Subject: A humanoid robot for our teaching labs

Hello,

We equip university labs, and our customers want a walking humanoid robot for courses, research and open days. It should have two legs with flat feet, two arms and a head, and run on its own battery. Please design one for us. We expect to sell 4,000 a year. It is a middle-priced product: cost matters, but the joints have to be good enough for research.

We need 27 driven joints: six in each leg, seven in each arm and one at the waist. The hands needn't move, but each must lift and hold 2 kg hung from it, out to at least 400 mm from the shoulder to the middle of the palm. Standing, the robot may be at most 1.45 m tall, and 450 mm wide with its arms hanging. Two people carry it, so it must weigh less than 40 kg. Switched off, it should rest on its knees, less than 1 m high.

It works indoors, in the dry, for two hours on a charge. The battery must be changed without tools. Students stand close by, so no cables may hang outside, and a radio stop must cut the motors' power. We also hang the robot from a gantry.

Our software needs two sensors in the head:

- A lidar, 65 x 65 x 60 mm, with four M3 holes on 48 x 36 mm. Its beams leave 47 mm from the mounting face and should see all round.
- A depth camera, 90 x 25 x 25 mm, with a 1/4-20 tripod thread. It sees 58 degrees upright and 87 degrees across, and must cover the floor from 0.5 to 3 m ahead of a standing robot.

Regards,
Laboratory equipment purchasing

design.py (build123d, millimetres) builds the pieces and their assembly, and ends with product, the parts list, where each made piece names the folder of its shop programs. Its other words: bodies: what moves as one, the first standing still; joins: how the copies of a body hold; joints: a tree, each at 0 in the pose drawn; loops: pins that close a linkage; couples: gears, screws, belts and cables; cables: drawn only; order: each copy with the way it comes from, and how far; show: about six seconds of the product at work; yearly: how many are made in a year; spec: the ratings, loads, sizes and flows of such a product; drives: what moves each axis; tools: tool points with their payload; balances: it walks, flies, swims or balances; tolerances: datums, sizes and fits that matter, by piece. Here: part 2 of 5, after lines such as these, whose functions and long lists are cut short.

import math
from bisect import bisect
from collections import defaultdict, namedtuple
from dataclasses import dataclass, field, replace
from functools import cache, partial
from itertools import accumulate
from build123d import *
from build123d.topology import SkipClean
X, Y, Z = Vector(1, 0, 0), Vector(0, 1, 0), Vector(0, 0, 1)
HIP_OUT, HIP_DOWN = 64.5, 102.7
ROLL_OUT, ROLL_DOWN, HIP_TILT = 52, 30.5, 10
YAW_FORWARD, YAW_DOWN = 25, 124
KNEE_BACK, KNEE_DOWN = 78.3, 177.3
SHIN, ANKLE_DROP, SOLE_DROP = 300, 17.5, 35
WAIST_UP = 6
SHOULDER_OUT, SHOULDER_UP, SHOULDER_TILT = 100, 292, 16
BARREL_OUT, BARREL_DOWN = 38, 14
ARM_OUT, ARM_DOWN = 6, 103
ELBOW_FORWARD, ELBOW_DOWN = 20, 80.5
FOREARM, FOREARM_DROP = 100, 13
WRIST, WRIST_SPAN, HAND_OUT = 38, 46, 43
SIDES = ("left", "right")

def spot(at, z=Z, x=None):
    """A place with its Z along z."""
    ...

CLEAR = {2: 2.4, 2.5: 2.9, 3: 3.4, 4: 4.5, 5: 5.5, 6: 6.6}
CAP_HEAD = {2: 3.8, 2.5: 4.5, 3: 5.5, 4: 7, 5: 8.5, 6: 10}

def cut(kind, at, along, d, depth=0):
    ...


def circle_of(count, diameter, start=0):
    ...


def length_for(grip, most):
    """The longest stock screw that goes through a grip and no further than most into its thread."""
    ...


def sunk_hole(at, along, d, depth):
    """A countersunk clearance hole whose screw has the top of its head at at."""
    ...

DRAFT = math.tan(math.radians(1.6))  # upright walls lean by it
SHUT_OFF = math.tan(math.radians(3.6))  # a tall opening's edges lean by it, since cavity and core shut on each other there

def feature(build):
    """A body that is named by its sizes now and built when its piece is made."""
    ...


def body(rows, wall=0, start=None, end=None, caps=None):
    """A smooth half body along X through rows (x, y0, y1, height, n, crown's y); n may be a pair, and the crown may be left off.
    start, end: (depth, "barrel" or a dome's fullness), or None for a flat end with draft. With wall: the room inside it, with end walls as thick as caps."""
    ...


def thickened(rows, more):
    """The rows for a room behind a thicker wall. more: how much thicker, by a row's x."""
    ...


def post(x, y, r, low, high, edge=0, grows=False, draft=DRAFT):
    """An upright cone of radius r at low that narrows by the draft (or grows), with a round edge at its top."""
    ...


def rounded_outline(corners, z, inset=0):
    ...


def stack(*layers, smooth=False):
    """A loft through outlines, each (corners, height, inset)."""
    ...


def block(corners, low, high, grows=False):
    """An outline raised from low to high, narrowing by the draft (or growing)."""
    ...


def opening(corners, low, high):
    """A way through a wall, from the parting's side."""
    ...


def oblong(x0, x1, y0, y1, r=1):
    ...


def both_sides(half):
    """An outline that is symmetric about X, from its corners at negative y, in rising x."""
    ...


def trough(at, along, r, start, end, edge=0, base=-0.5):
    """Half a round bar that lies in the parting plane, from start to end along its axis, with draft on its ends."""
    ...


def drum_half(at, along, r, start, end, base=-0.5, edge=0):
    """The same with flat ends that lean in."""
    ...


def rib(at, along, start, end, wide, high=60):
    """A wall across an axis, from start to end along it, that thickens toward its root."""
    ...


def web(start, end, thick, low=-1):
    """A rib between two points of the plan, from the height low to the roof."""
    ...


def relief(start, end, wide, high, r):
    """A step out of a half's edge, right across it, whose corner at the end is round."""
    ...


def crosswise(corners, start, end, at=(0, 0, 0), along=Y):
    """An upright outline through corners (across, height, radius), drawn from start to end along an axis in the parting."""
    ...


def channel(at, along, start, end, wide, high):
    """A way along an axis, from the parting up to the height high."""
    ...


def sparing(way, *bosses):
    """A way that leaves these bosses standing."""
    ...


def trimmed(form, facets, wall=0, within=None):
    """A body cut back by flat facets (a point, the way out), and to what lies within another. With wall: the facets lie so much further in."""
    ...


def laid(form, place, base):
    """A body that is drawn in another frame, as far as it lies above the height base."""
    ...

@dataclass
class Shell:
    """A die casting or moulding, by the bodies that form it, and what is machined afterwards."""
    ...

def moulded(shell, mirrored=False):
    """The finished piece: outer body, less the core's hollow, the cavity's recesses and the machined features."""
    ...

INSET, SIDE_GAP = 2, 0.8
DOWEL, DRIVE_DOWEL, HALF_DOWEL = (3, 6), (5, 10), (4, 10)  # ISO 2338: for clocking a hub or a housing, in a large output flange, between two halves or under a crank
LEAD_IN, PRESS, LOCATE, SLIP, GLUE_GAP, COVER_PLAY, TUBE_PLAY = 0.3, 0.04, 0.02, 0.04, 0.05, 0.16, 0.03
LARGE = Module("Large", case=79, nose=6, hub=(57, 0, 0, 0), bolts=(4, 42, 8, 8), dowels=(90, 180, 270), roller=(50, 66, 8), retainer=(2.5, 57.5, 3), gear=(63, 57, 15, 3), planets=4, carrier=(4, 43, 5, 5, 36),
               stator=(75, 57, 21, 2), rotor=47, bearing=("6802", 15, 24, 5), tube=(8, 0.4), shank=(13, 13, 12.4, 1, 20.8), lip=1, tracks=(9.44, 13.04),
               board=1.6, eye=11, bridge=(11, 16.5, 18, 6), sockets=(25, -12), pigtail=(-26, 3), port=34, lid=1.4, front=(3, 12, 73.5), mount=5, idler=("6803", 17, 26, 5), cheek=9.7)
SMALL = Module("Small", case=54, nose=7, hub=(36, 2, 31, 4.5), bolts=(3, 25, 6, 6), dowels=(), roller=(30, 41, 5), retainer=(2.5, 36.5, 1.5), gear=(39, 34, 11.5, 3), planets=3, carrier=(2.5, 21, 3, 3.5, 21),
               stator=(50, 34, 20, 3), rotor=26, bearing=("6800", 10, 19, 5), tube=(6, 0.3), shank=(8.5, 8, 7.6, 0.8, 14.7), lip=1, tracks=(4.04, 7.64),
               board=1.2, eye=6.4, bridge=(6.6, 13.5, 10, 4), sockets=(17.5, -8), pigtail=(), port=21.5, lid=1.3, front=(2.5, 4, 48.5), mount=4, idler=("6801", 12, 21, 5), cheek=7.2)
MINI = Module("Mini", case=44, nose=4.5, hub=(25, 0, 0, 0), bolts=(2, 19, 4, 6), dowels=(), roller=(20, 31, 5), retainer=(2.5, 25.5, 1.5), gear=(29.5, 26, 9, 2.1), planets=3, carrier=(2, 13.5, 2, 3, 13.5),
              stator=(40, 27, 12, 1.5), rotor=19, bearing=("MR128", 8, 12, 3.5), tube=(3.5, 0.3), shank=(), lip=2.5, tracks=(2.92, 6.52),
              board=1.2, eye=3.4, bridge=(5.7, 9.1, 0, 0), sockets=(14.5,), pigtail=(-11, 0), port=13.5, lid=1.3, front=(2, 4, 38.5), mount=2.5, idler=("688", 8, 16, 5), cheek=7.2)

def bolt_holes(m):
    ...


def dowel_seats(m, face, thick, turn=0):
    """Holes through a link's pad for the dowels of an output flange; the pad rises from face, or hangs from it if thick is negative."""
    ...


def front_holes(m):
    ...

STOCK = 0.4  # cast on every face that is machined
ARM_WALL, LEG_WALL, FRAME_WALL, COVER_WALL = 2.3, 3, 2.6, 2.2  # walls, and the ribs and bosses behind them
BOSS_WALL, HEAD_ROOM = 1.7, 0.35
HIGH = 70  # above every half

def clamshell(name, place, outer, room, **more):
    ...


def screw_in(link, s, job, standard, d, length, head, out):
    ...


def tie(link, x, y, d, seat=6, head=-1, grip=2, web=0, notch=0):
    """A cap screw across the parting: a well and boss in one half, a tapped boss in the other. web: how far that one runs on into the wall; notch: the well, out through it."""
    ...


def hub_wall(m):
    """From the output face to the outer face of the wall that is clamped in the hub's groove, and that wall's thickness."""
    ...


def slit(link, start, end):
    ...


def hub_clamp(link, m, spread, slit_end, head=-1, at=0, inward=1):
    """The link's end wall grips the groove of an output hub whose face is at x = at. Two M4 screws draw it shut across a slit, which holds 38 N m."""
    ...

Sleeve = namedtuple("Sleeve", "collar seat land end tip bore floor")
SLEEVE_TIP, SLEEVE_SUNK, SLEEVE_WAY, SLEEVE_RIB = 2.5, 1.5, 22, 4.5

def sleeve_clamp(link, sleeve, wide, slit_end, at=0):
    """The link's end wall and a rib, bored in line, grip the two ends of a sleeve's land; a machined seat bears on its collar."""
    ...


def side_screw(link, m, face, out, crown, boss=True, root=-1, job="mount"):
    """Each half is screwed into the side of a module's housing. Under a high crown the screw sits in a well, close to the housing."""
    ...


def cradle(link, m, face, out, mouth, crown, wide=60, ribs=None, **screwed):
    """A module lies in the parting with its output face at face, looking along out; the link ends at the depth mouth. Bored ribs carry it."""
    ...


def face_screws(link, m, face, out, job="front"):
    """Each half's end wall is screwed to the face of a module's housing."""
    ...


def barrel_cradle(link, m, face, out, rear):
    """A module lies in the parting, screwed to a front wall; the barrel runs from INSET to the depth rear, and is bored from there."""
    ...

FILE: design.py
def walled_cradle(link, m, face, out, crown, wide=60, job="mount"):
    """The same where the link is shut behind the module. The twelve screws in the wall carry the torque and the pull; each half has one in the housing's side too."""
    face, out = Vector(face), Vector(out)
    for half in link.halves.values():
        half.lugs += [rib(face, -out, 0, m.mount_at + 0.5, wide), rib(face, -out, m.lid_at - 11, m.lid_at - 8, wide)]
        half.ways.append(drum_half(face, -out, m.case / 2 - STOCK, m.nose + STOCK, m.length + 1))
        half.cuts.append(cut("shoulder", face - out * m.nose, -out, m.case, m.length + 0.5 - m.nose))
    face_screws(link, m, face, out, job)
    side_screw(link, m, face, out, crown, job=job)


def barrel(link, m, x, y, r, wall, turn=0):
    """A drum across the parting. The module is screwed to the end wall of half 1; half -1 centres its rear. turn: where its port lies."""
    floor = m.face - m.nose
    for s, half in link.halves.items():
        half.outer.append(post(x, y, r, 0, m.half, edge=1))
        if s == 1:
            half.room.append(post(x, y, r - wall, -0.6, floor - 3.5))
            half.ways += [post(x, y, m.case / 2 - STOCK, -0.4, floor - STOCK), post(x, y, m.hub[0] / 2 + 1, floor - 2, m.half + 1)]
            half.cuts.append(cut("seat", (x, y, 0), Z, m.case, floor))
            for p in front_holes(m):
                head = Vector(x, y, m.half - 0.1) + p.rotate(Axis.Z, turn)
                half.cuts += sunk_hole(head, -Z, m.front[0], m.nose - INSET + 0.5)
                screw_in(link, 1, "drum", "ISO10642", m.front[0], length_for(m.nose - INSET, 2 * m.front[0]), head, Z)
        else:
            half.room.append(post(x, y, r - wall, -0.6, m.half - 2))
            half.ways.append(post(x, y, m.case / 2 - STOCK, m.half - 5, m.half + 1))
            half.cuts.append(cut("bore", (x, y, 0), Z, m.case, m.half + 0.5))


def output_pad(link, m, floor, head, slot, job="output"):
    """Half 1 is bolted and dowelled to an output flange whose face lies at the height floor; a channel takes the cable out along +X."""
    half, d = link.halves[1], m.bolts[0]
    half.lugs.append(post(0, 0, m.hub[0] / 2 + 2, -1, HIGH, grows=True))
    half.ways += [post(0, 0, m.hub[0] / 2 - STOCK, floor - 3, floor - STOCK), post(0, 0, m.bolts[1] / 2 - 1.12 * d - 1.5, floor - 2, floor + slot - 0.1), block(oblong(-1, m.hub[0] / 2 + 6, -0.75 * d, 0.75 * d), floor - 3.2, floor + slot)]
    half.cuts += [cut("seat", (0, 0, floor - INSET), Z, m.hub[0], INSET), *dowel_seats(m, (0, 0, floor), head - floor)]
    for p in bolt_holes(m):
        half.cuts += sunk_hole(p + Z * head, -Z, d, head - floor + 0.5)
        screw_in(link, 1, job, "ISO10642", d, length_for(head - floor, m.bolts[2] - 0.5), p + Z * head, Z)


def fork(link, m, clear, gap, way=block):
    """Two cheeks round a barrel at the origin: half 1 on the output, half -1 on the idler bearing. clear: radius kept free; gap: outline kept free."""
    top = m.fork + m.cheek
    for half in link.halves.values():
        half.ways += [post(0, 0, clear + 0.8, -0.7, m.fork)] * bool(clear) + [way(gap, -0.8, m.fork)]
    output_pad(link, m, m.face, top - 0.45, 3.6)
    idle, (_, _, outside, width) = link.halves[-1], m.idler
    idle.lugs.append(post(0, 0, outside / 2 + 2.2, -1, HIGH, grows=True))
    idle.ways.append(post(0, 0, outside / 2 - STOCK, m.fork - 2, m.fork + width - STOCK))
    idle.cuts += [cut("seat", (0, 0, m.fork - 0.5), Z, outside, width + 0.5), cut("seat", (0, 0, m.fork), Z, outside - 3, width + 0.4)]


def neck_pad(link, m, x, y, face, floor, holes):
    """The crown of half 1 is bolted, from inside, to an output flange whose face lies at the height face."""
    half, d = link.halves[1], m.bolts[0]
    half.dents.append(post(x, y, m.hub[0] / 2 - STOCK, face + STOCK, HIGH, grows=True))
    half.ways.append(post(x, y, m.tube[0] / 2 + 4, floor - 1, face + 2))
    half.cuts += [cut("seat", (x, y, face + 4), -Z, m.hub[0], 4), *dowel_seats(m, (x, y, face), floor - face, turn=90)]
    for p in holes:
        at = Vector(x, y, floor) + p
        half.cuts.append(cut("drill", at + Z * (face - floor + 0.5), -Z, CLEAR[d], face - floor + 1))
        screw_in(link, 1, "output", "ISO4762", d, length_for(face - floor, m.bolts[2] - 0.5), at, -Z)


PILOT = INSET - SIDE_GAP  # how far an output flange enters its link

# Shoulder pitch link: a barrel round the roll module, with a neck to the pitch output and a clamp cap
SHOULDER_R, SHOULDER_TOP, SHOULDER_TIES, SKIRT_OVER = 34, 39, (-8.5, 8.5), 3.5


def barrel_rows(start, end, y0, y1, high, n, edge=1.2):
    return [(x, y0 + e, y1 - e, high - e, n, 0) for x, e in ((start, edge), (start + 3, 0.3 * edge), (start + 9, 0), (end - 9, 0), (end - 3, 0.3 * edge), (end, edge))]


def shoulder_pitch_link():
    m, link = SMALL, clamshell("Shoulder pitch", spot((0, BARREL_OUT, -BARREL_DOWN), -Y, X), [], [], titles=("bracket", "cap"))
    for s, high, n in ((1, 35.5, (2.05, 4)), (-1, SHOULDER_R, 2.05)):
        rows = barrel_rows(-m.half, m.half, -SHOULDER_R, SHOULDER_TOP, high, n)
        link.halves[s] = Shell([body(rows)], [body(rows, ARM_WALL, caps=(3, 3))])
    link.halves[1].outer.append(post(0, BARREL_DOWN, 26, 0, BARREL_OUT + SKIRT_OVER, edge=0.6))
    link.halves[1].ways.append(post(0, BARREL_DOWN, 18, -0.3, 34))
    neck_pad(link, m, 0, BARREL_DOWN, BARREL_OUT, 34, bolt_holes(m))
    barrel_cradle(link, m, (m.face, 0, 0), X, m.length)
    link.halves[1].ways.append(channel((0, 1.5, 0), -X, 10, m.half - 1.6, 6, 31.8))
    link.halves[-1].dents.append(block(oblong(-m.half - 3, 7 - m.half, -7, -4, 1.3), 30, HIGH, grows=True))  # a notch in the cap's rear edge
    for x in SHOULDER_TIES:
        tie(link, x, 34.6, 3, 6)
        tie(link, x, -30.2, 3, 4, grip=1.9)
    return link


# Shoulder roll link and forearm: a fork on a tube. The first closes round a spigot on the yaw output, the second holds the wrist roll module
ARM_R, CHEEK_R = 31.5, 28.5
ROLL_LINK_END, FOREARM_END = 84, 83.5
ROLL_LINK_VENTS = (49, 65)  # two slots in the rear half's outer side
YAW_FACE = -10.5  # the yaw module's output face, along the upper arm
SPIGOT, SPIGOT_NECK, SPIGOT_FLOOR = (54, 42, 22.5), (52, 8), 3  # diameter, bore, height; the neck that shows in the ring gap; its floor
SPIGOT_SCREWS = (15.5, (52, 90))  # each half's M4: height over the flange, angles from the armpit
ARMPIT_SLOT = 21  # the tube and the spigot are open toward the body, so that the link swings inward clear of the pitch output
ARMPIT = [(44, -2, 0.3), (90, -2, 0.3), (89, ARMPIT_SLOT / 2, 0.3), (73, ARMPIT_SLOT / 2, 1.5), (69.5, 19, 6), (53, SMALL.fork - 0.3, 3), (45, SMALL.fork - 0.3, 0.3)]
FOREARM_CUFF, TONGUE = 68, 18  # the tube ends here and bares the module; a tongue of each half runs on to its screw


def forked_tube(name, place, rows, offset, end, clear, gap, ties, **more):
    m = SMALL
    rows = [(-CHEEK_R, -CHEEK_R, CHEEK_R, m.fork + m.cheek, 5), (8, -CHEEK_R, CHEEK_R, m.fork + m.cheek, 5), *rows, (end, offset - ARM_R, offset + ARM_R, ARM_R, 2)]
    link = clamshell(name, place, [body(rows, start=(CHEEK_R, "barrel"))], [body(rows, ARM_WALL, start=(CHEEK_R, "barrel"))], **more)
    fork(link, m, clear, gap)
    for x, y in ties:
        tie(link, x, y, 3, 10, head=1)
    return link


def shoulder_roll_link():
    rows = [(24, -26.5, 32, 35, 4.6), (40, -25.5, 37, 34.8, 3.4), (60, -25.5, 37.5, 32.6, 2.3), (74, -25.5, 37.5, ARM_R, 2)]
    gap = [(-40, -45, 1), (59, -45, 1), (37, 24, 10), (37, 50, 1), (-40, 50, 1)]
    link = forked_tube("Shoulder roll", spot((0, 0, 0), X, -Z), rows, ARM_OUT, ROLL_LINK_END, 0, gap, ((42.5, 27), (57, 29)), titles=("front half", "rear half"))
    face, (wide, _, high), (up, angles) = Vector(ARM_DOWN + YAW_FACE, ARM_OUT, 0), SPIGOT, SPIGOT_SCREWS
    mouth = face.X - ROLL_LINK_END
    for s, half in link.halves.items():
        half.lugs.append(rib(face, -X, mouth - 1, high - 1.5, 60))
        half.ways += [trough(face, -X, wide / 2 - STOCK, mouth - 2, high + 2), crosswise(ARMPIT, -40, 0)]
        half.cuts.append(cut("bore", face - X * (mouth - 0.5), -X, wide, high + 1.5 - mouth))
        for out in ((-Y).rotate(Axis.X, -angle) for angle in angles):
            head = face - X * up + out * (ARM_R - 0.4)
            half.cuts += sunk_hole(head, -out, 4, ARM_R - wide / 2 + 0.5)
            screw_in(link, s, "spigot", "ISO10642", 4, 10, head, out)
    link.halves[-1].dents += [block(oblong(x - 1.6, x + 1.6, 30.5, 50, 1.4), 12, HIGH, grows=True) for x in ROLL_LINK_VENTS]
    return link


def forearm():
    under, over = -FOREARM_DROP - ARM_R, ARM_R - FOREARM_DROP
    rows = [(24, -36.5, 22.5, 35, 4.6), (40, under + 1, over, 34.5, 3.2), (57, under, over, 32.2, 2.2), (70, under, over, ARM_R, 2)]
    gap = [(-40, -54, 1), (17, -54, 1), (17, -3, 1), (30, 5, 4), (54, 19, 1.5), (54, 42, 1), (-40, 42, 1)]
    link = forked_tube("Forearm", spot((0, 0, 0), -Y, X), rows, -FOREARM_DROP, FOREARM_END, 31.5, gap, ((38.3, -30), (38.3, 2)))
    cradle(link, SMALL, (FOREARM, -FOREARM_DROP, 0), X, FOREARM - FOREARM_END, ARM_R - 0.2, ribs=((FOREARM - FOREARM_END - 1, FOREARM - FOREARM_CUFF + 3), (SMALL.lid_at - 12, SMALL.lid_at - 9)))
    for half in link.halves.values():
        half.ways += [opening(oblong(FOREARM_CUFF, FOREARM + 10, *sorted((way * (TONGUE / 2 - 2) - FOREARM_DROP, way * 50 - FOREARM_DROP)), 8), -0.6, ARM_R + 2) for way in (1, -1)]
    return link


# Upper arm: a tube round the yaw module, whose output looks up, that runs into the elbow's drum
ELBOW_R, ELBOW_PORT = 30.5, 228
UPPER_ARM = [(-13, -31.3, 31.3, 31.3, 2.05), (12, -31, 30.8, 31, 2.05), (32, -30.2, 29.8, 29.8, 2.08), (46, -29.6, 29.4, 29.3, 2.1), (54, -28, 24, 27.6, 2.5, 0), (61, -25, 18, 26.9, 2.9, 0), (72, -17.5, 12, 26.4, 3, 0), (84, -7.5, 12, 25, 3)]


def upper_arm():
    m, face, top = SMALL, Vector(YAW_FACE, 0, 0), UPPER_ARM[0][0]
    below = [(41, -28, 28, 28, 2.05), *UPPER_ARM[4:]]
    link = clamshell("Upper arm", spot((0, 0, 0), -Y, -Z), [body(UPPER_ARM)], [body(below, ARM_WALL, caps=(0, 2))])
    for half in link.halves.values():
        half.ways.append(trough(face, X, m.case / 2 - STOCK, top - YAW_FACE - 2, m.length + 2))
        half.cuts.append(cut("bore", (top - 0.5, 0, 0), X, m.case, YAW_FACE - top + m.length + 1))
    side_screw(link, m, face, -X, UPPER_ARM[1][3] - 0.2, boss=False)
    barrel(link, m, ELBOW_DOWN, ELBOW_FORWARD, ELBOW_R, ARM_WALL, ELBOW_PORT)
    tie(link, 53, -19, 3, 10)
    tie(link, 67, -14.5, 3, 10)
    return link


# Wrist: a fork on the roll hub, a link with two crossed barrels, and a fork that holds the hand
WRIST_R, WRIST_CHEEK, WRIST_GAP, WRIST_PORT = 24.8, 21.5, 27, -38
WRIST_HIGH = MINI.fork + MINI.cheek
CORE = (16, 20, 4)  # the hand core's shank, its collar, and the collar's width


def wrist_roll_link():
    rows = [(-WRIST_CHEEK, -WRIST_CHEEK, WRIST_CHEEK, WRIST_HIGH, 5), (6, -WRIST_CHEEK - 0.5, WRIST_CHEEK + 0.5, WRIST_HIGH, 5), (18, -22.5, 22.5, WRIST_HIGH, 4.4), (30, -26.5, 26.5, WRIST_HIGH - 0.2, 2.8), (WRIST + hub_wall(SMALL)[0], -27.6, 27.6, 27.6, 2.1)]
    ends = dict(start=(WRIST_CHEEK, "barrel"))
    link = clamshell("Wrist roll", spot((WRIST, 0, 0), -Y, -X), [body(rows, **ends)], [body(rows, 2, caps=(2, hub_wall(SMALL)[1]), **ends)])
    fork(link, MINI, 0, oblong(-30, WRIST_GAP + 0.6, -40, 40))
    hub_clamp(link, SMALL, 23.5, slit_end=WRIST_GAP - 1, head=1, at=WRIST, inward=-1)
    return link


def wrist_pitch_link():
    m, face = MINI, Vector(WRIST_SPAN, MINI.face, 0)
    bridge = oblong(4, WRIST_SPAN - 4, -18.5, 18.5, 3)
    link = clamshell("Wrist pitch", spot((0, 0, 0), -Y, X), [block(bridge, 0, 18), drum_half((WRIST_SPAN, 0, 0), Y, WRIST_R, -m.half, m.half, 0)],
                     [stack((bridge, -0.3, 1.8), (bridge, 16.2, 2.25))])
    barrel(link, m, 0, 0, WRIST_R, 1.9, WRIST_PORT)
    barrel_cradle(link, m, face, Y, m.length)
    for half in link.halves.values():
        half.lugs = [rib(face - X * 1.5, -Y, 0, m.nose + STOCK, 20)]
    side_screw(link, m, face, Y, WRIST_R - 0.15, boss=False)
    return link


def wrist_yaw_link():
    rows = [(-WRIST_CHEEK, -WRIST_CHEEK, WRIST_CHEEK, WRIST_HIGH, 5), (8, -WRIST_CHEEK, WRIST_CHEEK, WRIST_HIGH, 5), (26, -22, 22, WRIST_HIGH, 4.2), (HAND_OUT, -21, 21, 27, 2.8)]
    ends = dict(start=(WRIST_CHEEK, "barrel"))
    link = clamshell("Wrist yaw", spot((0, 0, 0), Z, X), [body(rows, **ends)], [body(rows, 2, caps=(2, 5), **ends)], titles=("upper half", "lower half"))
    fork(link, MINI, 0, oblong(-30, WRIST_GAP + 0.6, -40, 40))
    for half in link.halves.values():
        half.ways.append(trough((HAND_OUT, 0, 0), X, CORE[0] / 2 - STOCK, -7, 2))
        half.cuts.append(cut("bore", (HAND_OUT + 0.5, 0, 0), -X, CORE[0], 6.5))
    slit(link, WRIST_GAP - 1, HAND_OUT + 2)
    for y in (14.8, -14.8):
        tie(link, HAND_OUT - 7, y, 3, 8, web=8)
    return link


# Hip pitch link: a barrel round the roll module, with a neck to the pitch output and a clamp cap
HIP_R, HIP_TOP, HIP_FACE, HIP_REAR = 47.5, 48, 41, -29  # the roll module's output face and the barrel's rear, along the roll axis
CAP_LIP, CAP_DEEP, HIP_TIES, HIP_TIE_OUT, HIP_NECK = 1.2, 6, (-2, 12), 43.2, 31.5
HOOD_R = 50.4  # a moulded hood lies over the barrel and the neck
HIP_AXIS = Vector(0, ROLL_DOWN, 0).rotate(Axis.Z, -HIP_TILT)  # the pitch axis, from the roll axis


def hip_pitch_link():
    m, place = LARGE, Pos(0, ROLL_OUT, -ROLL_DOWN) * Rot(0, -HIP_TILT, 0) * spot((0, 0, 0), -Y, X)
    rows = barrel_rows(HIP_REAR, HIP_FACE - INSET, -HIP_R, HIP_R, HIP_R, 2.05, 2)
    link = clamshell("Hip pitch", place, [body(rows)], [body(rows, LEG_WALL, caps=(4, 4))], titles=("bracket", "cap"))
    neck = [(HIP_AXIS.X - HIP_NECK, -3, 30), (HIP_AXIS.X + HIP_NECK, -3, 30), (HIP_AXIS.X + HIP_NECK, HIP_TOP, 12), (HIP_AXIS.X - HIP_NECK, HIP_TOP, 12)]
    link.halves[1].outer.append(block(neck, 0, ROLL_OUT + PILOT))
    link.halves[1].ways.append(sparing(stack((neck, -0.3, 4.6), (neck, 46.5, 5.9)), *(post(x, HIP_TIE_OUT, 3.2, -1.2, HIGH, grows=True, draft=DRAFT / 3) for x in HIP_TIES)))
    neck_pad(link, m, HIP_AXIS.X, HIP_AXIS.Y, ROLL_OUT, 46.5, [p for p in bolt_holes(m) if p.Y < 15])
    barrel_cradle(link, m, (HIP_FACE, 0, 0), X, HIP_FACE - HIP_REAR)
    for half in link.halves.values():
        half.ways.append(trough((HIP_REAR, 0, 0), X, m.case / 2 + CAP_LIP + 0.3, CAP_DEEP - 3.4, CAP_DEEP + 1.2, base=-0.7))
        half.lugs.append(rib((HIP_REAR, 0, 0), X, 0, CAP_DEEP + 2, 60))
    for x in (-13, 19):
        tie(link, x, -HIP_TIE_OUT, 4, 6, grip=1.5)
    for x in HIP_TIES:
        tie(link, x, HIP_TIE_OUT, 4, 6, grip=1.5)
    return link


# Hip roll link: a deep front half from the roll output down to the yaw module, and a rear half round that module
LEG_R, HIP_PLATE, HIP_GAP, HIP_ROLL_END = 45, 38, 51.5, YAW_DOWN - INSET
HIP_WELL, HIP_PAD = 27, 6.8
HIP_WALL, HIP_FILLET, HIP_TIE = 4, 12, (HIP_GAP + 5.5, 42.5)  # the front half's wall, and the radius of its step
HIP_RAIL, HIP_BULKHEAD = 39.5, (53, 57)  # where its thickened edges begin, across it; a wall that shuts its section above the yaw module
HIP_RIBS = [((28, 7), (55, 7)), ((25, 15), (55, 42)), ((24, 16), (24, 47)), ((8, 28), (8, 47))]  # on each side; the harness runs between the first of each side
HIP_FRONT = [(-46, -46, 46, 52, 6), (12, -46, 46, 52, 6), (32, -46.5, 46.5, 50, 4.4), (58, -46.5, 46.5, 46.5, 2.7), (82, -45.5, 45.5, 45.3, 2.15), (HIP_ROLL_END, -LEG_R, LEG_R, LEG_R, 2)]
HIP_RISE = 6  # its top is flat, and rises into the tube at this angle
HIP_FLAT = Z.rotate(Axis.Y, -HIP_RISE)
HIP_BEVEL = (17, 23)  # the bevel round that flat: from this height, at this angle
HIP_BACK = [(HIP_GAP, -46.5, 46.5, 42.5, 2.2), (64, -46.2, 46.2, 45, 2.1), (82, -45.5, 45.5, 45.3, 2.05), (HIP_ROLL_END, -LEG_R, LEG_R, LEG_R, 2)]
HIP_VENTS = (86, 99, 112)


def hip_roll_link():
    m, floor, ends = LARGE, HIP_FACE - YAW_FORWARD, dict(start=(46, "barrel"))
    link = clamshell("Hip roll", spot((YAW_FORWARD, 0, 0), X, -Z), [], [], titles=("front half", "rear half"))
    plan, lean = lambda r: both_sides([(-46, -46, r), (27, -46, 220), (150, -72, 25)]), math.radians(HIP_BEVEL[1])
    bevel = stack(*((plan(r), z, (z - HIP_BEVEL[0]) * math.tan(lean)) for r, z in ((45, -2), (34, 54))))
    under_flat = [(x, y0, y1, min(high, HIP_PLATE + max(x, -14) * math.tan(math.radians(HIP_RISE))), min(n, 3.8)) for x, y0, y1, high, n in HIP_FRONT]
    link.halves = {1: Shell([trimmed(body(HIP_FRONT, **ends), [(Z * HIP_PLATE, HIP_FLAT)], within=bevel)], [body(under_flat, HIP_WALL, **ends)]), -1: Shell([body(HIP_BACK)], [body(HIP_BACK, LEG_WALL)])}
    link.halves[1].ways += [relief(-60, HIP_GAP, 60, floor - PILOT, HIP_FILLET), post(0, 0, HOOD_R + 0.5, -0.7, floor - PILOT - 0.2, edge=3)]  # the roll barrel turns in the second
    for way in (1, -1):
        across = lambda a, b: sorted((way * a, way * b))
        link.halves[1].lugs += [block(oblong(6, 74, *across(HIP_RAIL, 60)), -1, HIGH, grows=True), block(oblong(*HIP_BULKHEAD, *across(HIP_RIBS[0][0][1] - 1, 60)), -1, HIGH, grows=True),
                                *(web((x0, way * y0), (x1, way * y1), 3.5, floor - 3) for (x0, y0), (x1, y1) in HIP_RIBS)]
    link.halves[1].dents.append(post(0, 0, HIP_WELL, floor + HIP_PAD, HIGH, grows=True))
    link.halves[-1].lugs.append(rib((HIP_VENTS[0], 0, 0), X, -4.5, 12, 60))
    link.halves[-1].dents += [block(oblong(x - 2.5, x + 2.5, y - 6, y + 6, 1.5), 3, HIGH, grows=True) for x in HIP_VENTS for y in (47, -47)]
    output_pad(link, m, floor, floor + HIP_PAD - 0.1, 4)
    walled_cradle(link, m, (YAW_DOWN, 0, 0), X, LEG_R - 0.25)
    for way in (1, -1):
        tie(link, HIP_TIE[0], way * HIP_TIE[1], 4, 7, notch=6)
    return link


# Thigh: from the yaw hub to the knee's drum, straight behind so that the calf folds against it
KNEE_R, KNEE_PORT = 44, 110
KNEE_RING = KNEE_R - 0.5  # in the half that takes the knee's torque, the drum's wall runs right round, through the thigh
THIGH_SLEEVE, THIGH_TIES = Sleeve(collar=68, seat=3, land=60, end=35, tip=63, bore=52, floor=7), (10.5, 31)
THIGH = [(THIGH_SLEEVE.seat - SLEEVE_SUNK, -LEG_R, LEG_R, LEG_R, 2.1), (18, -46, 46.5, 45.5, 2.2), (60, -47.5, 42, 42, 2.4), (105, -48.5, 26, 34, (3, 2.5)), (135, -49, 10, 30.1, (3.4, 2.6)), (160, -55, -8, 29.9, 3.2), (178, -62, -26, 29.4, 3.2), (194, -68, -46, 27, 3)]


def thigh():
    m = LARGE
    link = clamshell("Thigh", spot((0, 0, 0), -Y, -Z), [body(THIGH)], [body(THIGH, LEG_WALL, caps=(5.8, 2))])
    link.halves[1].room = [sparing(*link.halves[1].room, post(KNEE_DOWN, -KNEE_BACK, KNEE_RING, -1, HIGH, grows=True))]
    sleeve_clamp(link, THIGH_SLEEVE, 60, slit_end=55)
    for x, y in ((x, y) for x in THIGH_TIES for y in (37.5, -37.5)):
        tie(link, x, y, 5, 10, head=1, web=8, notch=10)
    barrel(link, m, KNEE_DOWN, -KNEE_BACK, KNEE_R, LEG_WALL, KNEE_PORT)
    link.halves[-1].ways.append(channel((KNEE_DOWN, -KNEE_BACK, 0), X.rotate(Axis.Z, KNEE_PORT), KNEE_R - 7, KNEE_R + 3, 4, m.half - 2.7))
    for x, y in ((66, 29), (66, -37), (124, -36), (142, -7)):
        tie(link, x, y, 4, 12, head=1)
    return link


# Shin: a fork on the knee, a calf with the two ankle modules, and two lugs for the ankle cross
SHIN_CHEEK = 46
SHIN_HIGH = LARGE.fork + LARGE.cheek
SHIN_WALL, CHEEK_ROOT = 2.6, dict.fromkeys((10, 30), 2.4)  # the wall is so much thicker where the driven cheek runs into the calf
CALF = [(-SHIN_CHEEK, -SHIN_CHEEK, SHIN_CHEEK, SHIN_HIGH, 5, 0), (10, -45, 46.5, SHIN_HIGH, 5, 0), (30, -39, 47, SHIN_HIGH + 0.5, (5, 4.2), 0), (60, -34.5, 47, 48.5, (6.5, 3.2), -3), (88, -36, 46.5, 49.5, (7, 2.8), -4), (162, -41, 41.5, 49.5, (6, 2.8), -6),
        (200, -39.5, 34, 47, (6, 2.6), -10), (240, -39, 25, 45, (6.5, 2.3), -14), (279, -38.5, 16, 44, (6.5, 2), -18), (288, -28, 14.5, 34, (5, 2.5), -11), (SHIN - 1, -14, 12.5, 24, 3.5, -1), (SHIN + 11.5, -11.5, 11.5, 22.5, 3.5, 0)]
ANKLE_MODULES = {-1: (86, 10), 1: (154, 6)}  # by the half that carries it: down the shin, and forward
ANKLE_FACE, MOTOR_PLATE = 28.5, 3
EARS, EAR_DOWELS = ((-31, 0), (32, 0), (24, 20)), ((-30, 11), (30.5, 11))  # a motor plate's screws, and the dowels that take its torque and the rod's push
EAR_WEB = (EARS[0], EAR_DOWELS[0], (-18, 23), EARS[2], EAR_DOWELS[1], EARS[1])  # a wall ties their bosses together, round the crank
CALF_WALL = [(206, -2.2, 0.5), (250, -6.5, 0.5), (284, -6.5, 0.5), (297, -3.5, 0.5), (297, -0.5, 0.5), (284, -3.5, 0.5), (250, -2.8, 0.5), (206, 0, 0.5)]  # shuts the shin in front of the two rods, and runs on into the ankle's lug
CALF_BULKHEADS, BULKHEAD_LOW = ((205.5, 0), (260, -4.5), (275, -4.5)), 1  # each runs from that wall to the front, through the bosses of the ties or the dowel, and ends short of the parting
KNEE_HOLLOW = [(8, -62, 4), (144, -62, 4), (140, -15, 7), (46, -29, 30), (8, -46, 4)]  # the wedge that is open behind the knee
HOLLOW_LIP = [(38, 10, 1), (74, 10, 1), (73, 41.6, 1), (57, 41.3, 25), (39, 30, 1)]  # down the shin, and out: it blunts the wedge's edge
CALF_END = ((263, -0.9), (278, 50))  # the calf is shut down to here, where the rods leave it: in the parting, and at its sides
KNEE_CAP = (32, 0.9)  # a round flat on the outer cheek: radius, and how far it stands proud
SHIN_SLOT = [(158, 26, 3), (197, 18, 3), (197, 25, 3), (158, 33, 3)]  # a vent in the outer half's front edge
SHIN_DOWELS = ((40, 35), (CALF_BULKHEADS[-1][0], -2))  # they line up the knee's two cheeks and the ankle's two bushes, and take the foot's twist
PIN, BUSH, CROSS_WIDTH = 8, (10, 15, 1, 7.5), 20  # ISO 3547 flanged bush: outside, flange, its thickness, length

def shin():
    m, ends = LARGE, dict(start=(SHIN_CHEEK, "barrel"), end=(11.5, "barrel"))
    room = lambda rows: [laid(body(rows, SHIN_WALL, **ends), Location(), -0.4)]
    link = clamshell("Shin", spot((0, 0, 0), -Y, -Z), [body(CALF, **ends)], room(CALF))
    link.halves[1].room = room(thickened(CALF, CHEEK_ROOT))
    fork(link, m, KNEE_R + 1.5, [(-60, -60, 3), (63, -60, 3), (63, -34, 3), (51, -26, 5), (17, 1, 2), (17, 60, 3), (-60, 60, 3)], opening)
    link.halves[-1].outer.append(post(0, 0, KNEE_CAP[0], m.fork, SHIN_HIGH + KNEE_CAP[1], edge=0.6))
    link.halves[-1].dents.append(block(SHIN_SLOT, 10, HIGH, grows=True))
    lug, seat = CROSS_WIDTH / 2 + BUSH[2] + 0.1, ANKLE_FACE - SMALL.nose + MOTOR_PLATE
    heel_way = lambda end: [(end, -60, 4), (SHIN + 25, -60, 4), (SHIN + 25, -12.5, 4), (297, -10.5, 5), (289, -6, 5), (end, -8, 6)]
    for s, half in link.halves.items():
        half.lugs += [post(SHIN, 0, 8.3, -1, HIGH, grows=True), block(CALF_WALL, -1.2, 55, grows=True), *(web((x, y), (x, SHIN_CHEEK), SHIN_WALL, BULKHEAD_LOW) for x, y in CALF_BULKHEADS)]
        half.ways += [post(SHIN, 0, BUSH[0] / 2 - 0.5, lug - 2, lug + 7), opening(oblong(SHIN - 13.4, SHIN + 20, -30, 30, 2), -0.8, lug - STOCK),
                      opening(KNEE_HOLLOW, -1, 49.8), crosswise(HOLLOW_LIP, -45, -25), stack(*((heel_way(end), z, z * SHUT_OFF) for end, z in CALF_END))]
        half.cuts += [cut("seat", (SHIN, 0, lug - 1), Z, BUSH[1] + 1, 1), cut("ream", (SHIN, 0, lug - 0.5), Z, BUSH[0], 8.3)]
        for x, y in SHIN_DOWELS:
            half.lugs.append(post(x, y, HALF_DOWEL[0] / 2 + BOSS_WALL, -1, HIGH, grows=True))
            half.cuts.append(cut("ream", (x, y, 0), Z, HALF_DOWEL[0] + LOCATE * (s < 0), HALF_DOWEL[1] / 2 + 0.5))
        axis = Vector(ANKLE_MODULES[s])
        half.lugs += [web(axis + a, axis + b, 2.6, seat + 1) for a, b in zip(EAR_WEB, EAR_WEB[1:])]
        for p in (axis + p for p in EARS + EAR_DOWELS):
            half.lugs.append(post(p.X, p.Y, 3.8, seat - STOCK, HIGH, grows=True))
            half.cuts.append(cut("spot", p + Z * (seat - 1), Z, 9, 1))
        half.cuts += [cut("ream", axis + p + Z * seat, Z, HALF_DOWEL[0], HALF_DOWEL[1] - MOTOR_PLATE + 0.5) for p in EAR_DOWELS]
        for p in (axis + p + Z * seat for p in EARS):
            half.cuts.append(cut("tap", p, Z, 3, 5.6))
            screw_in(link, s, f"plate {s}", "ISO4762", 3, 8, p - Z * MOTOR_PLATE, -Z)
    for x, y in ((54, 33), (122, 31), (205, 21), (206, -1), (260, 6)):
        tie(link, x, y, 4, 10, head=1)
    return link


# Pelvis frame: a tee round the waist and hip pitch modules, with X up and Z forward; but for its collar
BODY_PLACE = spot((0, 0, 0), X, Z)
COLLAR_TOP, PELVIS_TOP, PELVIS_POSTS, POST_HIGH = WAIST_UP - INSET, -28, ((-51, 48), (-51, -48)), 36
WAIST_LUG = (11, 4, 31.3, 37, 1.3)  # the waist's stop, on the collar's front: width, height over the flange, its inner and outer face from the axis, bevel


def pelvis_frame():
    m, side, hip = LARGE, HIP_OUT - INSET, (-HIP_DOWN, 0, 0)
    flange = both_sides([(-154, -21, 5), (-135, -36, 5), (-66, -54, 3), (-32.5, -54, 5), (-31.5, -40, 2)])
    link = clamshell("Pelvis", BODY_PLACE, [drum_half((0, 0, 0), X, LEG_R, -85, COLLAR_TOP, 0, 2.5), drum_half(hip, Y, 46, -side, side, 0, 2.5), block(flange, 0, 9), *(post(x, y, 5, 0, POST_HIGH) for x, y in PELVIS_POSTS)],
                     [trough((0, 0, 0), X, LEG_R - LEG_WALL, -80, COLLAR_TOP - 4), trough(hip, Y, 46 - LEG_WALL, 4 - side, side - 4, base=-0.6)], titles=("front half", "rear half"))
    for half in link.halves.values():
        half.ways += [post(x, y, 2.5, -0.3, POST_HIGH - 13) for x, y in PELVIS_POSTS]
        half.cuts += [cut("tap", (x, y, POST_HIGH), -Z, 3, 6.5) for x, y in PELVIS_POSTS]
    walled_cradle(link, m, (WAIST_UP, 0, 0), X, LEG_R - 0.25, job="waist")
    wide, high, inner, outer, bevel = WAIST_LUG
    lug = oblong(COLLAR_TOP - 3, WAIST_UP + high, -wide / 2, wide / 2, 0.6)
    link.halves[1].outer.append(stack((lug, inner - 3, 0), (lug, outer - bevel, 0.25), (lug, outer, bevel)))
    link.halves[1].ways.append(channel((0, 0, 0), X, COLLAR_TOP - 0.7, WAIST_UP + high + 3, wide / 2 + 3, inner))
    for side_name, y in zip(SIDES, (-1, 1)):
        walled_cradle(link, m, (-HIP_DOWN, y * HIP_OUT, 0), Y * y, 45.75, wide=44, job=side_name)
        tie(link, -148, y * 14, 4, 8.5, grip=1.4)
        tie(link, -38.5, y * 47.5, 4, 8.5, grip=1.4)
    return link


# Torso frame: two trays round the waist column, the battery bay and the shoulder modules.
# The fans draw air in at the back cover's slits and over the heat sink; it leaves through the front tray and the underside of the chest.
TORSO = both_sides([(46, -66, 12), (120, -95, 60), (258, -104.5, 14), (328, -84.5, 10)])
BREAST = both_sides([(47.4, -64.8, 12), (120, -93.5, 60), (260, -103, 14), (326.5, -60, 10)])  # in front, the shoulders fall away
TORSO_LOW, TORSO_TOP, TORSO_HALF = 46, 328, 44
COLUMN, COLUMN_TIES = Sleeve(collar=76, seat=TORSO_LOW + SLEEVE_SUNK - WAIST_UP, land=62, end=59, tip=65, bore=54, floor=6), (55, 40)
BATTERY, BATTERY_LOW, BATTERY_END = (80, 182, 120), 122, 98  # its outer end is flush with the left side
CHEST_SCREWS = [(x, y) for x in (58, 314) for y in (22, -22)]
BACK_SCREWS, DRIVER_WAY = [(x, way * y) for x, y in ((84, 60), (300, 22)) for way in (1, -1)], 8  # the back cover is screwed from inside, through ways in the front tray
COLLAR_SCREWS, EYES, HANDLE_SCREWS = (12.5, 12), (8, 74), (317.5, 60)
BOARD_SIZE, BOARD_UP, BOARD_LIFT = (150, 110), 185, 4
BOARD_HOLES = [(x, y) for x in (-70, 0, 70) for y in (-50, 50)]
FANS, FAN_HOLES, SPEAKER = ((84, 34), (84, -34)), 32, (285, 0, 36)
GROMMETS, GROMMET_LIP = {16: (12, 20), 9: (6, 12), 7: (4.5, 9.5)}, 1.2  # by their hole: bore, flange
CABLE_WINDOWS = {"waist": (97, 0, 16), "neck": (280, 0, 16), "left arm": (277.5, 49.3, 7), "right arm": (277.5, -49.3, 7), "minus": (168.4, 88, 9), "plus": (229, 88, 9)}
SOCKET, SOCKET_AT, SOCKET_SCREWS = (30, 7, 46), (200, 88), (-9, 9)
BLADE, BLADES, BLADE_HIGH = (1, 8.5, 10), (-7, 7), 29  # off the pack's middle, so that it mates one way only
SHOULDER_PLATE, SHOULDER_SCREWS = 3, ((30, 19), (30, -19))  # a plate on each shoulder module's face, screwed to the flank behind it: rearward, across
SILL = 83  # the face that the battery's two catches hook behind
GUIDES, BAY_PLAY = (140, 222), 0.25  # ribs on both floors, which lead the pack in and hold it along its length
BAY_STOPS, BAY_STOP_LOW = ((126, 129, 25), (236.5, 244, 2.6)), 28  # ribs that its inner end runs against, short of the socket: from, to, depth


def shoulder_axis(y):
    """A shoulder module's output face and its direction in the frame's drawing."""
    return Vector(SHOULDER_UP, y * SHOULDER_OUT, 0), (Y * y).rotate(Axis.Z, -y * SHOULDER_TILT)


def torso_frame():
    inner = TORSO_HALF - FRAME_WALL
    link = clamshell("Torso", BODY_PLACE, [block(TORSO, 0, TORSO_HALF)], [stack((TORSO, -0.5, FRAME_WALL), (TORSO, inner, FRAME_WALL + inner * DRAFT))], titles=("front half", "rear half"))
    link.halves[1] = Shell([stack((TORSO, 0, 0), (TORSO, 18, 18 * DRAFT), (BREAST, TORSO_HALF, 0))], [stack((TORSO, -0.5, FRAME_WALL), (TORSO, 17, FRAME_WALL + 17 * DRAFT), (BREAST, inner, FRAME_WALL - 0.2))])
    low, high, inner_end = BATTERY_LOW - 0.1, BATTERY_LOW + BATTERY[2] + 0.1, BATTERY[1] - BATTERY_END + 0.45
    for half in link.halves.values():
        half.lugs += [rib((TORSO_LOW, 0, 0), X, -2, 5.5, 46), block(oblong(low - 3.2, low - 0.7, -110, 110, 0.5), 16, 50, grows=True), block(oblong(high + 0.7, high + 3.2, -110, 110, 0.5), 16, 50, grows=True)]
        half.lugs += [block(oblong(*ledge, -110, -SILL, 0.5), -1, 50, grows=True) for ledge in ((low - 6, low - 0.7), (high + 0.65, high + 3.4))]
        half.lugs += [block(oblong(x - 1.5, x + 1.5, -110, SOCKET_AT[1] - 8), BATTERY[0] / 2 + BAY_PLAY, 50, grows=True) for x in GUIDES]
        half.lugs += [block(oblong(x0, x1, inner_end, inner_end + deep, 0.5), BAY_STOP_LOW, 50, grows=True) for x0, x1, deep in BAY_STOPS]
        half.ways.append(block(oblong(low - 1.2, high + 1.2, -120, 3 - SILL), -0.8, BATTERY[0] / 2 + BAY_PLAY))
        for y in (1, -1):
            half.lugs.append(block(oblong(TORSO_TOP - 11, TORSO_TOP + 2, y * COLLAR_SCREWS[1] - 3.4, y * COLLAR_SCREWS[1] + 3.4, 3), COLLAR_SCREWS[0] - 4, 50, grows=True))
            half.cuts.append(cut("tap", (TORSO_TOP, y * COLLAR_SCREWS[1], COLLAR_SCREWS[0]), -X, 4, 7.5))
        half.ways.append(trough((TORSO_TOP, 0, 0), X, 12, -6, 2))
    front, rear = link.halves[1], link.halves[-1]
    for x, y in CHEST_SCREWS:
        front.lugs.append(post(x, y, 3.4, 34, 50, grows=True))
        front.cuts.append(cut("tap through", (x, y, TORSO_HALF), -Z, 3, 10.3))
    for x, y in BACK_SCREWS:
        front.ways.append(post(x, y, DRIVER_WAY / 2 + 0.25, 36, 50))
        rear.cuts.append(cut("drill", (x, y, TORSO_HALF + 0.5), -Z, CLEAR[3], FRAME_WALL + 1))
    for y in (1, -1):
        front.lugs.append(block(oblong(TORSO_TOP - 13, TORSO_TOP + 2, y * EYES[1] - 3.8, y * EYES[1] + 3.8, 3), 2, 50, grows=True))
        front.cuts += [cut("tap", (TORSO_TOP, y * EYES[1], EYES[0]), -X, 5, 9.2), cut("spot", (TORSO_TOP + 0.1, y * EYES[1], EYES[0]), -X, 12, 0.6)]
        rear.lugs.append(block(oblong(HANDLE_SCREWS[0] - 3.7, TORSO_TOP + 2, y * HANDLE_SCREWS[1] - 3.6, y * HANDLE_SCREWS[1] + 3.6, 3), 28, 50, grows=True))
        rear.cuts.append(cut("tap", (HANDLE_SCREWS[0], y * HANDLE_SCREWS[1], TORSO_HALF), -Z, 4, 8.6))
        cradle(link, SMALL, *shoulder_axis(y), 4, TORSO_HALF - 0.1, wide=30.5, ribs=((43, 45.5),), root=24)
        face, out = shoulder_axis(y)
        for half, seat, deep in ((front, 58, 10.5), (rear, 84, 12.5)):
            half.lugs.append(rib(face + out.cross(Z) * (3.7 * y), -out, 4.2, deep, 34.2))
            half.cuts.append(cut("seat", face - out * 4, -out, seat, SMALL.nose - 4))
        rear.cuts += [cut("tap through", face - out * SMALL.nose + Z * back + out.cross(Z) * across, -out, 3, 6.8) for back, across in SHOULDER_SCREWS]
        front.lugs.append(block(oblong(high + 1.5, 249.5, y * 90 - 3.4, y * 90 + 3.4), 16.3, 50, grows=True))
        for x, across in ((108, 75), (249.5, 90), (314.5, 35)):
            tie(link, x, y * across, 4, 10)
    sleeve_clamp(link, COLUMN, 46, slit_end=68, at=WAIST_UP)
    for y in (1, -1):
        tie(link, COLUMN_TIES[0], y * COLUMN_TIES[1], 5, 10)
        front.lugs.append(block(oblong(COLUMN_TIES[0] - 5, COLUMN_TIES[0] + 5, y * COLUMN_TIES[1] - 3, y * COLUMN_TIES[1] + 3), -1.1, 50, grows=True))
        front.dents.append(post(COLUMN_TIES[0], y * COLUMN_TIES[1], 2.6, 18, HIGH, grows=True))
    front.ways += [post(*SPEAKER[:2], 5, 30, 50), *(post(x, y, 15, 30, 50) for x, y in FANS)]
    rear.cuts += [cut("drill", (SOCKET_AT[0] + x, SOCKET_AT[1], TORSO_HALF + 0.5), -Z, CLEAR[3], FRAME_WALL + 1) for x in SOCKET_SCREWS]
    rear.ways += [post(x, y, d / 2 + 0.25, 36, 50) for x, y, d in CABLE_WINDOWS.values()] + [post(x, y, 18.5, 30, 50) for x, y in FANS]
    for x, y in BOARD_HOLES:
        rear.outer.append(post(BOARD_UP + x, y, 3.5, TORSO_HALF - 1, TORSO_HALF + BOARD_LIFT))
        rear.cuts.append(cut("tap through", (BOARD_UP + x, y, TORSO_HALF + BOARD_LIFT), -Z, 3, BOARD_LIFT + FRAME_WALL + 0.3))
    for x, y in ((x + k * FAN_HOLES / 2, y + k * FAN_HOLES / 2) for x, y in FANS for k in (1, -1)):
        rear.lugs.append(post(x, y, 3, TORSO_HALF - 4.5, 50, grows=True))
        rear.cuts.append(cut("tap through", (x, y, TORSO_HALF), -Z, 3, 4.8))
    return link


SHOULDER_PITCH, SHOULDER_ROLL, UPPER, LOWER = shoulder_pitch_link(), shoulder_roll_link(), upper_arm(), forearm()
WRIST_ROLL, WRIST_PITCH, WRIST_YAW = wrist_roll_link(), wrist_pitch_link(), wrist_yaw_link()
HIP_PITCH, HIP_ROLL, THIGH_LINK, SHIN_LINK = hip_pitch_link(), hip_roll_link(), thigh(), shin()
PELVIS, TORSO_FRAME = pelvis_frame(), torso_frame()


def make_half(link, s, right=False):
    """One half of a link; a right limb's is the mirror image of the left one's."""
    return moulded(link.halves[s], mirrored=(s < 0) != right)


# ---------------------------------------------------------------- covers, head, hands and feet
TAPPING, TAPPING_PILOT, FINE_TAPPING = 2.9, 2.3, 2.2  # screws for plastics


def well(shell, x, y, d, foot, floor=COVER_WALL):
    """A sunk boss for a screw from outside, which stands on what lies at the height foot."""
    r = CAP_HEAD.get(d, 5.5) / 2 + HEAD_ROOM
    shell.lugs.append(post(x, y, r + 1.5, foot or -1, HIGH + 20, grows=True))
    shell.dents.append(post(x, y, r, foot + floor, HIGH + 20, grows=True))
    shell.ways.append(post(x, y, CLEAR.get(d, 3.3) / 2 + 0.05, foot - 0.3, foot + floor + 0.3))


def pilot_boss(shell, x, y, foot, deep=8, d=TAPPING):
    """A boss for a screw for plastics that comes from the parting's side."""
    shell.lugs.append(post(x, y, d, foot or -1, HIGH + 20, grows=True, draft=DRAFT / 2))
    shell.ways.append(post(x, y, TAPPING_PILOT / TAPPING * d / 2 + 0.05, foot - 0.3, foot + deep, draft=DRAFT / 2.5))


# Neck: one flare from the shoulders to the jaw. Rings: height over the torso frame, rear, front, half width
NECK_TOP = 385
NECK_RINGS = [(0, -60, 52, 67), (3.5, -58.5, 50.5, 64.5), (7, -55, 47.5, 57.5), (12, -50, 43, 47), (20, -44, 37.5, 36), (32, -37, 33, 27.5), (44, -31, 31.5, 24.5), (NECK_TOP - TORSO_TOP, -25, 31, 23)]


def neck_ring(back, front, wide):
    return both_sides([(back, -0.92 * wide, 0.45 * wide), (0, -wide, 1.5 * wide), (front, -0.86 * wide, 0.6 * wide)])


# Chest and back: two shells that wrap round the torso frame and meet on its flanks
BACK_PANEL = both_sides([(52, -46, 12), (124, -68, 60), (256, -77, 24), (325.5, -60, 10)])
CHEST_PANEL = both_sides([(72, -40, 16), (135, -62, 60), (246, -74, 24), (300, -38, 16)])
BACK_DEPTH, CHEST_DEPTH = 69, 76
COVER_OVER, COVER_SEAM = 3.2, 0.4  # their skin, from the frame's; their rims, from its parting
FRAME_FLOOR = TORSO_HALF - COVER_SEAM
VENTS, VENT_DEEP, VENT_RISE, FLANK_SLOT = [203 + 5.2 * k for k in range(9)], 1.6, 3, 264


def between(one, other, share):
    return [tuple(a + (b - a) * share for a, b in zip(p, q)) for p, q in zip(one, other)]


def wrap(floor, panel, depth, wall=0):
    """Up the frame's flank, easing toward the outline of its floor, and from there in a quarter ellipse to a flat panel."""
    turns = [math.radians(angle) for angle in range(14, 85, 14)]
    rise = (depth - wall - TORSO_HALF) / math.sin(turns[-1])
    profile = [(FRAME_FLOOR * k / 7 - 0.5 * (wall and not k), 0) for k in range(8)] + [(FRAME_FLOOR + rise * math.sin(a), 1 - math.cos(a)) for a in turns]
    eased = lambda z: 0.8 - 0.8 * math.cos(math.pi * max(z - 14, 0) / (depth - 14))
    return stack(*((between(between(TORSO, floor, eased(z + wall / 2)), panel, inward), z, (wall - COVER_OVER + z * DRAFT) * (1 - inward) + 0.4 * wall * inward) for z, inward in profile), smooth=True)


def torso_cover(floor, panel, depth, forward):
    """It is open round the neck, the waist column and the battery."""
    shell, collar = Shell([wrap(floor, panel, depth)], [wrap(floor, panel, depth, COVER_WALL)]), neck_ring(*NECK_RINGS[0][1:])
    (reach, corner, r), side = collar[1 + forward], collar[1][1] - 0.5
    shell.ways += [crosswise([(side, -1, 0.3), (-side, -1, 0.3), (0.4 - corner, abs(reach), r), (corner - 0.4, abs(reach), r)], TORSO_TOP - 7, TORSO_TOP + 8, along=X),
                   trough((TORSO_LOW, 0, 0), X, COLUMN.collar / 2 + 0.5, -8, 3, base=-0.6),
                   opening(oblong(BATTERY_LOW - 5, BATTERY_LOW + BATTERY[2] + 5, *sorted((-forward * SILL, -forward * 120)), 4), -0.7, BATTERY[0] / 2 + 1)]
    return shell


@feature
def vent(x, y):
    """A slanted slit in the back cover's flank."""
    (x0, y0, _), (x1, y1, _) = TORSO[1:3]
    inner, low = -y0 - (y1 - y0) * (x - x0) / (x1 - x0) - VENT_DEEP, FRAME_FLOOR - 0.3
    outline = lambda z: Wire.make_polygon([(x + rise + way * (1 + z * DRAFT), y * (across - z * DRAFT), low + z) for way, rise, across in ((-1, 0, inner), (1, 0, inner), (1, VENT_RISE, 115), (-1, VENT_RISE, 115))])
    return Solid.make_loft([outline(0), outline(30)], ruled=True)


BACK, CHEST = torso_cover(TORSO, BACK_PANEL, BACK_DEPTH, -1), torso_cover(BREAST, CHEST_PANEL, CHEST_DEPTH, 1)
SHOULDER_WINDOW = [(-31.5, -0.9, 0.3), (31.5, -0.9, 0.3), (29, 37, 7), (-29, 37, 7)]
for y in (1, -1):
    BACK.ways.append(crosswise(SHOULDER_WINDOW, -12, 5, *shoulder_axis(y)))
    BACK.dents += [*(vent(x, y) for x in VENTS), block(oblong(FLANK_SLOT - 2, FLANK_SLOT + 2, y * 108 - 10, y * 108 + 10, 1.8), FRAME_FLOOR - 3, HIGH, grows=True),
                   block(oblong(309.6, 340, y * HANDLE_SCREWS[1] - 6.8, y * HANDLE_SCREWS[1] + 6.8), FRAME_FLOOR - 0.5, HIGH + 5, grows=True)]
    CHEST.ways += [trough(*shoulder_axis(y), 29.5, -14, 5, base=-0.9), opening(oblong(TORSO_TOP - 3, TORSO_TOP + 9, *sorted((y * 60, y * (EYES[1] + 6.8))), 1.5), -0.8, EYES[0] + 6)]
for x, y in BACK_SCREWS:
    pilot_boss(BACK, x, y, FRAME_FLOOR, 12)
for x, y in CHEST_SCREWS:
    well(CHEST, x, y, 3, FRAME_FLOOR)
CHEST.dents += [block(oblong(52, 65, way * y - 1.4, way * y + 1.4), FRAME_FLOOR + 5, HIGH + 15, grows=True) for y in (3.2, 9.6, 32, 38.4, 44.8) for way in (1, -1)]  # the air outlet
CHEST.ways += [post(SPEAKER[0] + p.X, p.Y, 1.6, FRAME_FLOOR + 10, HIGH + 15) for p in circle_of(8, 18)]

# Torso base: a black tub under the two covers, bonded on the waist column's collar; it is drawn upside down
BASE_PLAN, BASE_TOP, BASE_DEEP = both_sides([(-58, -54, 16), (52, -54, 16)]), TORSO_LOW - COVER_OVER - 0.5, 15
BASE_LEAN, BASE_EDGE = 6, 5.5


@feature
def base_tub(wall=0):
    """With wall: the room in it, between its rim and its sleeve."""
    with BuildPart() as tub:
        with BuildSketch(Plane.XY.offset(-wall / 4)):
            add(Face(rounded_outline(BASE_PLAN, 0, wall)))
        extrude(amount=BASE_DEEP - 0.75 * wall, taper=BASE_LEAN)
        if wall:
            add(post(0, 0, COLUMN.collar / 2 + 2, 3, BASE_DEEP, grows=True)(), mode=Mode.SUBTRACT)
        fillet(tub.edges().group_by(Axis.Z)[-1].filter_by(lambda e: not e.is_closed), BASE_EDGE - wall)
        if wall:
            fillet(tub.edges().group_by(Axis.Z)[-1].filter_by(lambda e: e.is_closed), wall / 2)
    return tub.part.solid()


TORSO_BASE = Shell([base_tub()], [base_tub(COVER_WALL)])
TORSO_BASE.ways.append(post(0, 0, COLUMN.collar / 2 + 0.2, 2, BASE_DEEP + 1, draft=DRAFT / 2.5))

# Pelvis covers: the same moulding in front and behind
PELVIS_SKIN = [(-163, -34, 34, 40, 2.6), (-130, -47, 47, 54, 2.6), (-98, -57.5, 57.5, 64, 3.3), (-62, -61, 61, 66, 4.8), (-42, -60.6, 60.6, 64.8, 5.6), (PELVIS_TOP, -59.5, 59.5, 63, 6)]
PELVIS_CHAMFERS = [((PELVIS_TOP, 0, 58), (1, 0, 1)), *(facet for y in (1, -1) for facet in (((PELVIS_TOP, y * 53.5, 0), (1, y, 0.06)), ((PELVIS_TOP, y * 47, 51), (0.4, y, 1))))]  # of its top's edges and corners
PELVIS_COVER = Shell(*([trimmed(body(PELVIS_SKIN, wall, start=(14, 2)), PELVIS_CHAMFERS, wall)] for wall in (0, COVER_WALL)),
                     ways=[trough((0, 0, 0), X, LEG_R + 0.6, -40, -20), trough((-HIP_DOWN, 0, 0), Y, 47.5, -70, 70, base=-0.6)])
for x, y in PELVIS_POSTS:
    well(PELVIS_COVER, x, y, 3, POST_HIGH)


def plug(r, deep, dome, edge):
    """A cap whose skirt sits in a round opening."""
    return Shell([post(0, 0, r, 0, deep + dome, edge=edge)], [post(0, 0, r - 1.8, -0.5, deep + dome - 1.8, edge=edge - 1.8)])


HIP_CAP_DEEP = HIP_PLATE - (HIP_FACE - YAW_FORWARD + HIP_PAD + 2 * GLUE_GAP)
HIP_CAP = Shell(*([trimmed(post(0, 0, HIP_WELL - 0.1 - wall, -wall / 4, HIP_CAP_DEEP + 5, draft=DRAFT / 2), [(Z * HIP_CAP_DEEP, HIP_FLAT)], wall)] for wall in (0, 1.8)))  # flush with the flat
BARREL_CAP = plug(LARGE.case / 2 - 0.05, CAP_DEEP, 9, 8)
BARREL_CAP.outer.append(post(0, 0, LARGE.case / 2 + CAP_LIP, 0, 2.3))

# Hip hood: it runs from the roll barrel into the pelvis's drum in one sweep. Sections in the hip pitch link: toward the pelvis, top, rear, radius between the two
HOOD_FRONT, HOOD_WALL, HOOD_PLACE = HIP_FACE - INSET + 0.2, 2, spot((0, HIP_AXIS.Y, 0), Y, Z)
HOOD_SWEEP = [(9, 50.9, -29, 4.5), (18, 51.9, -30.5, 9), (27, 53.4, -32.5, 15), (36, 55.8, -35, 21), (45, 60.4, -37.8, 27), (ROLL_OUT + PILOT, 67, -40.5, 33)]


def hip_hood():
    """It is open toward the pelvis, and three ribs under it are bonded to the bracket's neck."""
    over_barrel = [(-HOOD_R * math.sin(a), HOOD_R * math.cos(a), -28.5, 3) for a in map(math.radians, range(60, -1, -10))]
    section = lambda top, rear, r: [(rear - 15 * DRAFT, 15, 3), (HOOD_FRONT + 15 * DRAFT, 15, 3), (HOOD_FRONT - (top - 30) * DRAFT, top, 2 + r / 3), (rear + (top - 30) * DRAFT, top, r)]
    sweep = lambda rows, wall: stack(*((section(*sizes), z + wall * z / 100, wall) for z, *sizes in rows), smooth=True)
    drawn, seat = partial(laid, place=HOOD_PLACE.inverse()), HIP_TOP + GLUE_GAP - HIP_AXIS.Y
    return Shell([trimmed(drawn(sweep(over_barrel + HOOD_SWEEP, 0), base=0), [((ROLL_OUT + PILOT - 0.1, 0, 0), (1, 0, DRAFT))])], [drawn(sweep([(2, HOOD_R + 0.1, -28.6, 3), *HOOD_SWEEP], HOOD_WALL), base=-0.5)],
                 [trimmed(web((14, x), (40, x), 1.6, seat - 2), [((0, 0, seat), (-DRAFT, 0, -1))]) for x in (-8, 5, 18)],
                 [trough((0, 0, -HIP_AXIS.Y), Y, HOOD_R - COVER_WALL, -50, 50, base=-0.7)])


HIP_HOOD = hip_hood()

# Head: the jaw's two horns carry the pillars, which sweep up into the tray under the crown; heights are above the waist
JAW_THICK, PILLAR_JOINT, HEAD_SPLIT = 9, 409, 474
NECK_WALL, NAPE = 2.6, ((31, -32, 17), (58, -21.5, 20))  # the flat of the service ports: height, its face, half width
JAW_SCREWS, NECK_WAY = ((-15, 0), (0, 16), (0, -16), (24, 0)), (4, 5.5)
PILLAR = (51, 36.5, 10.5, 6)  # its foot: forward, out, half length, half width
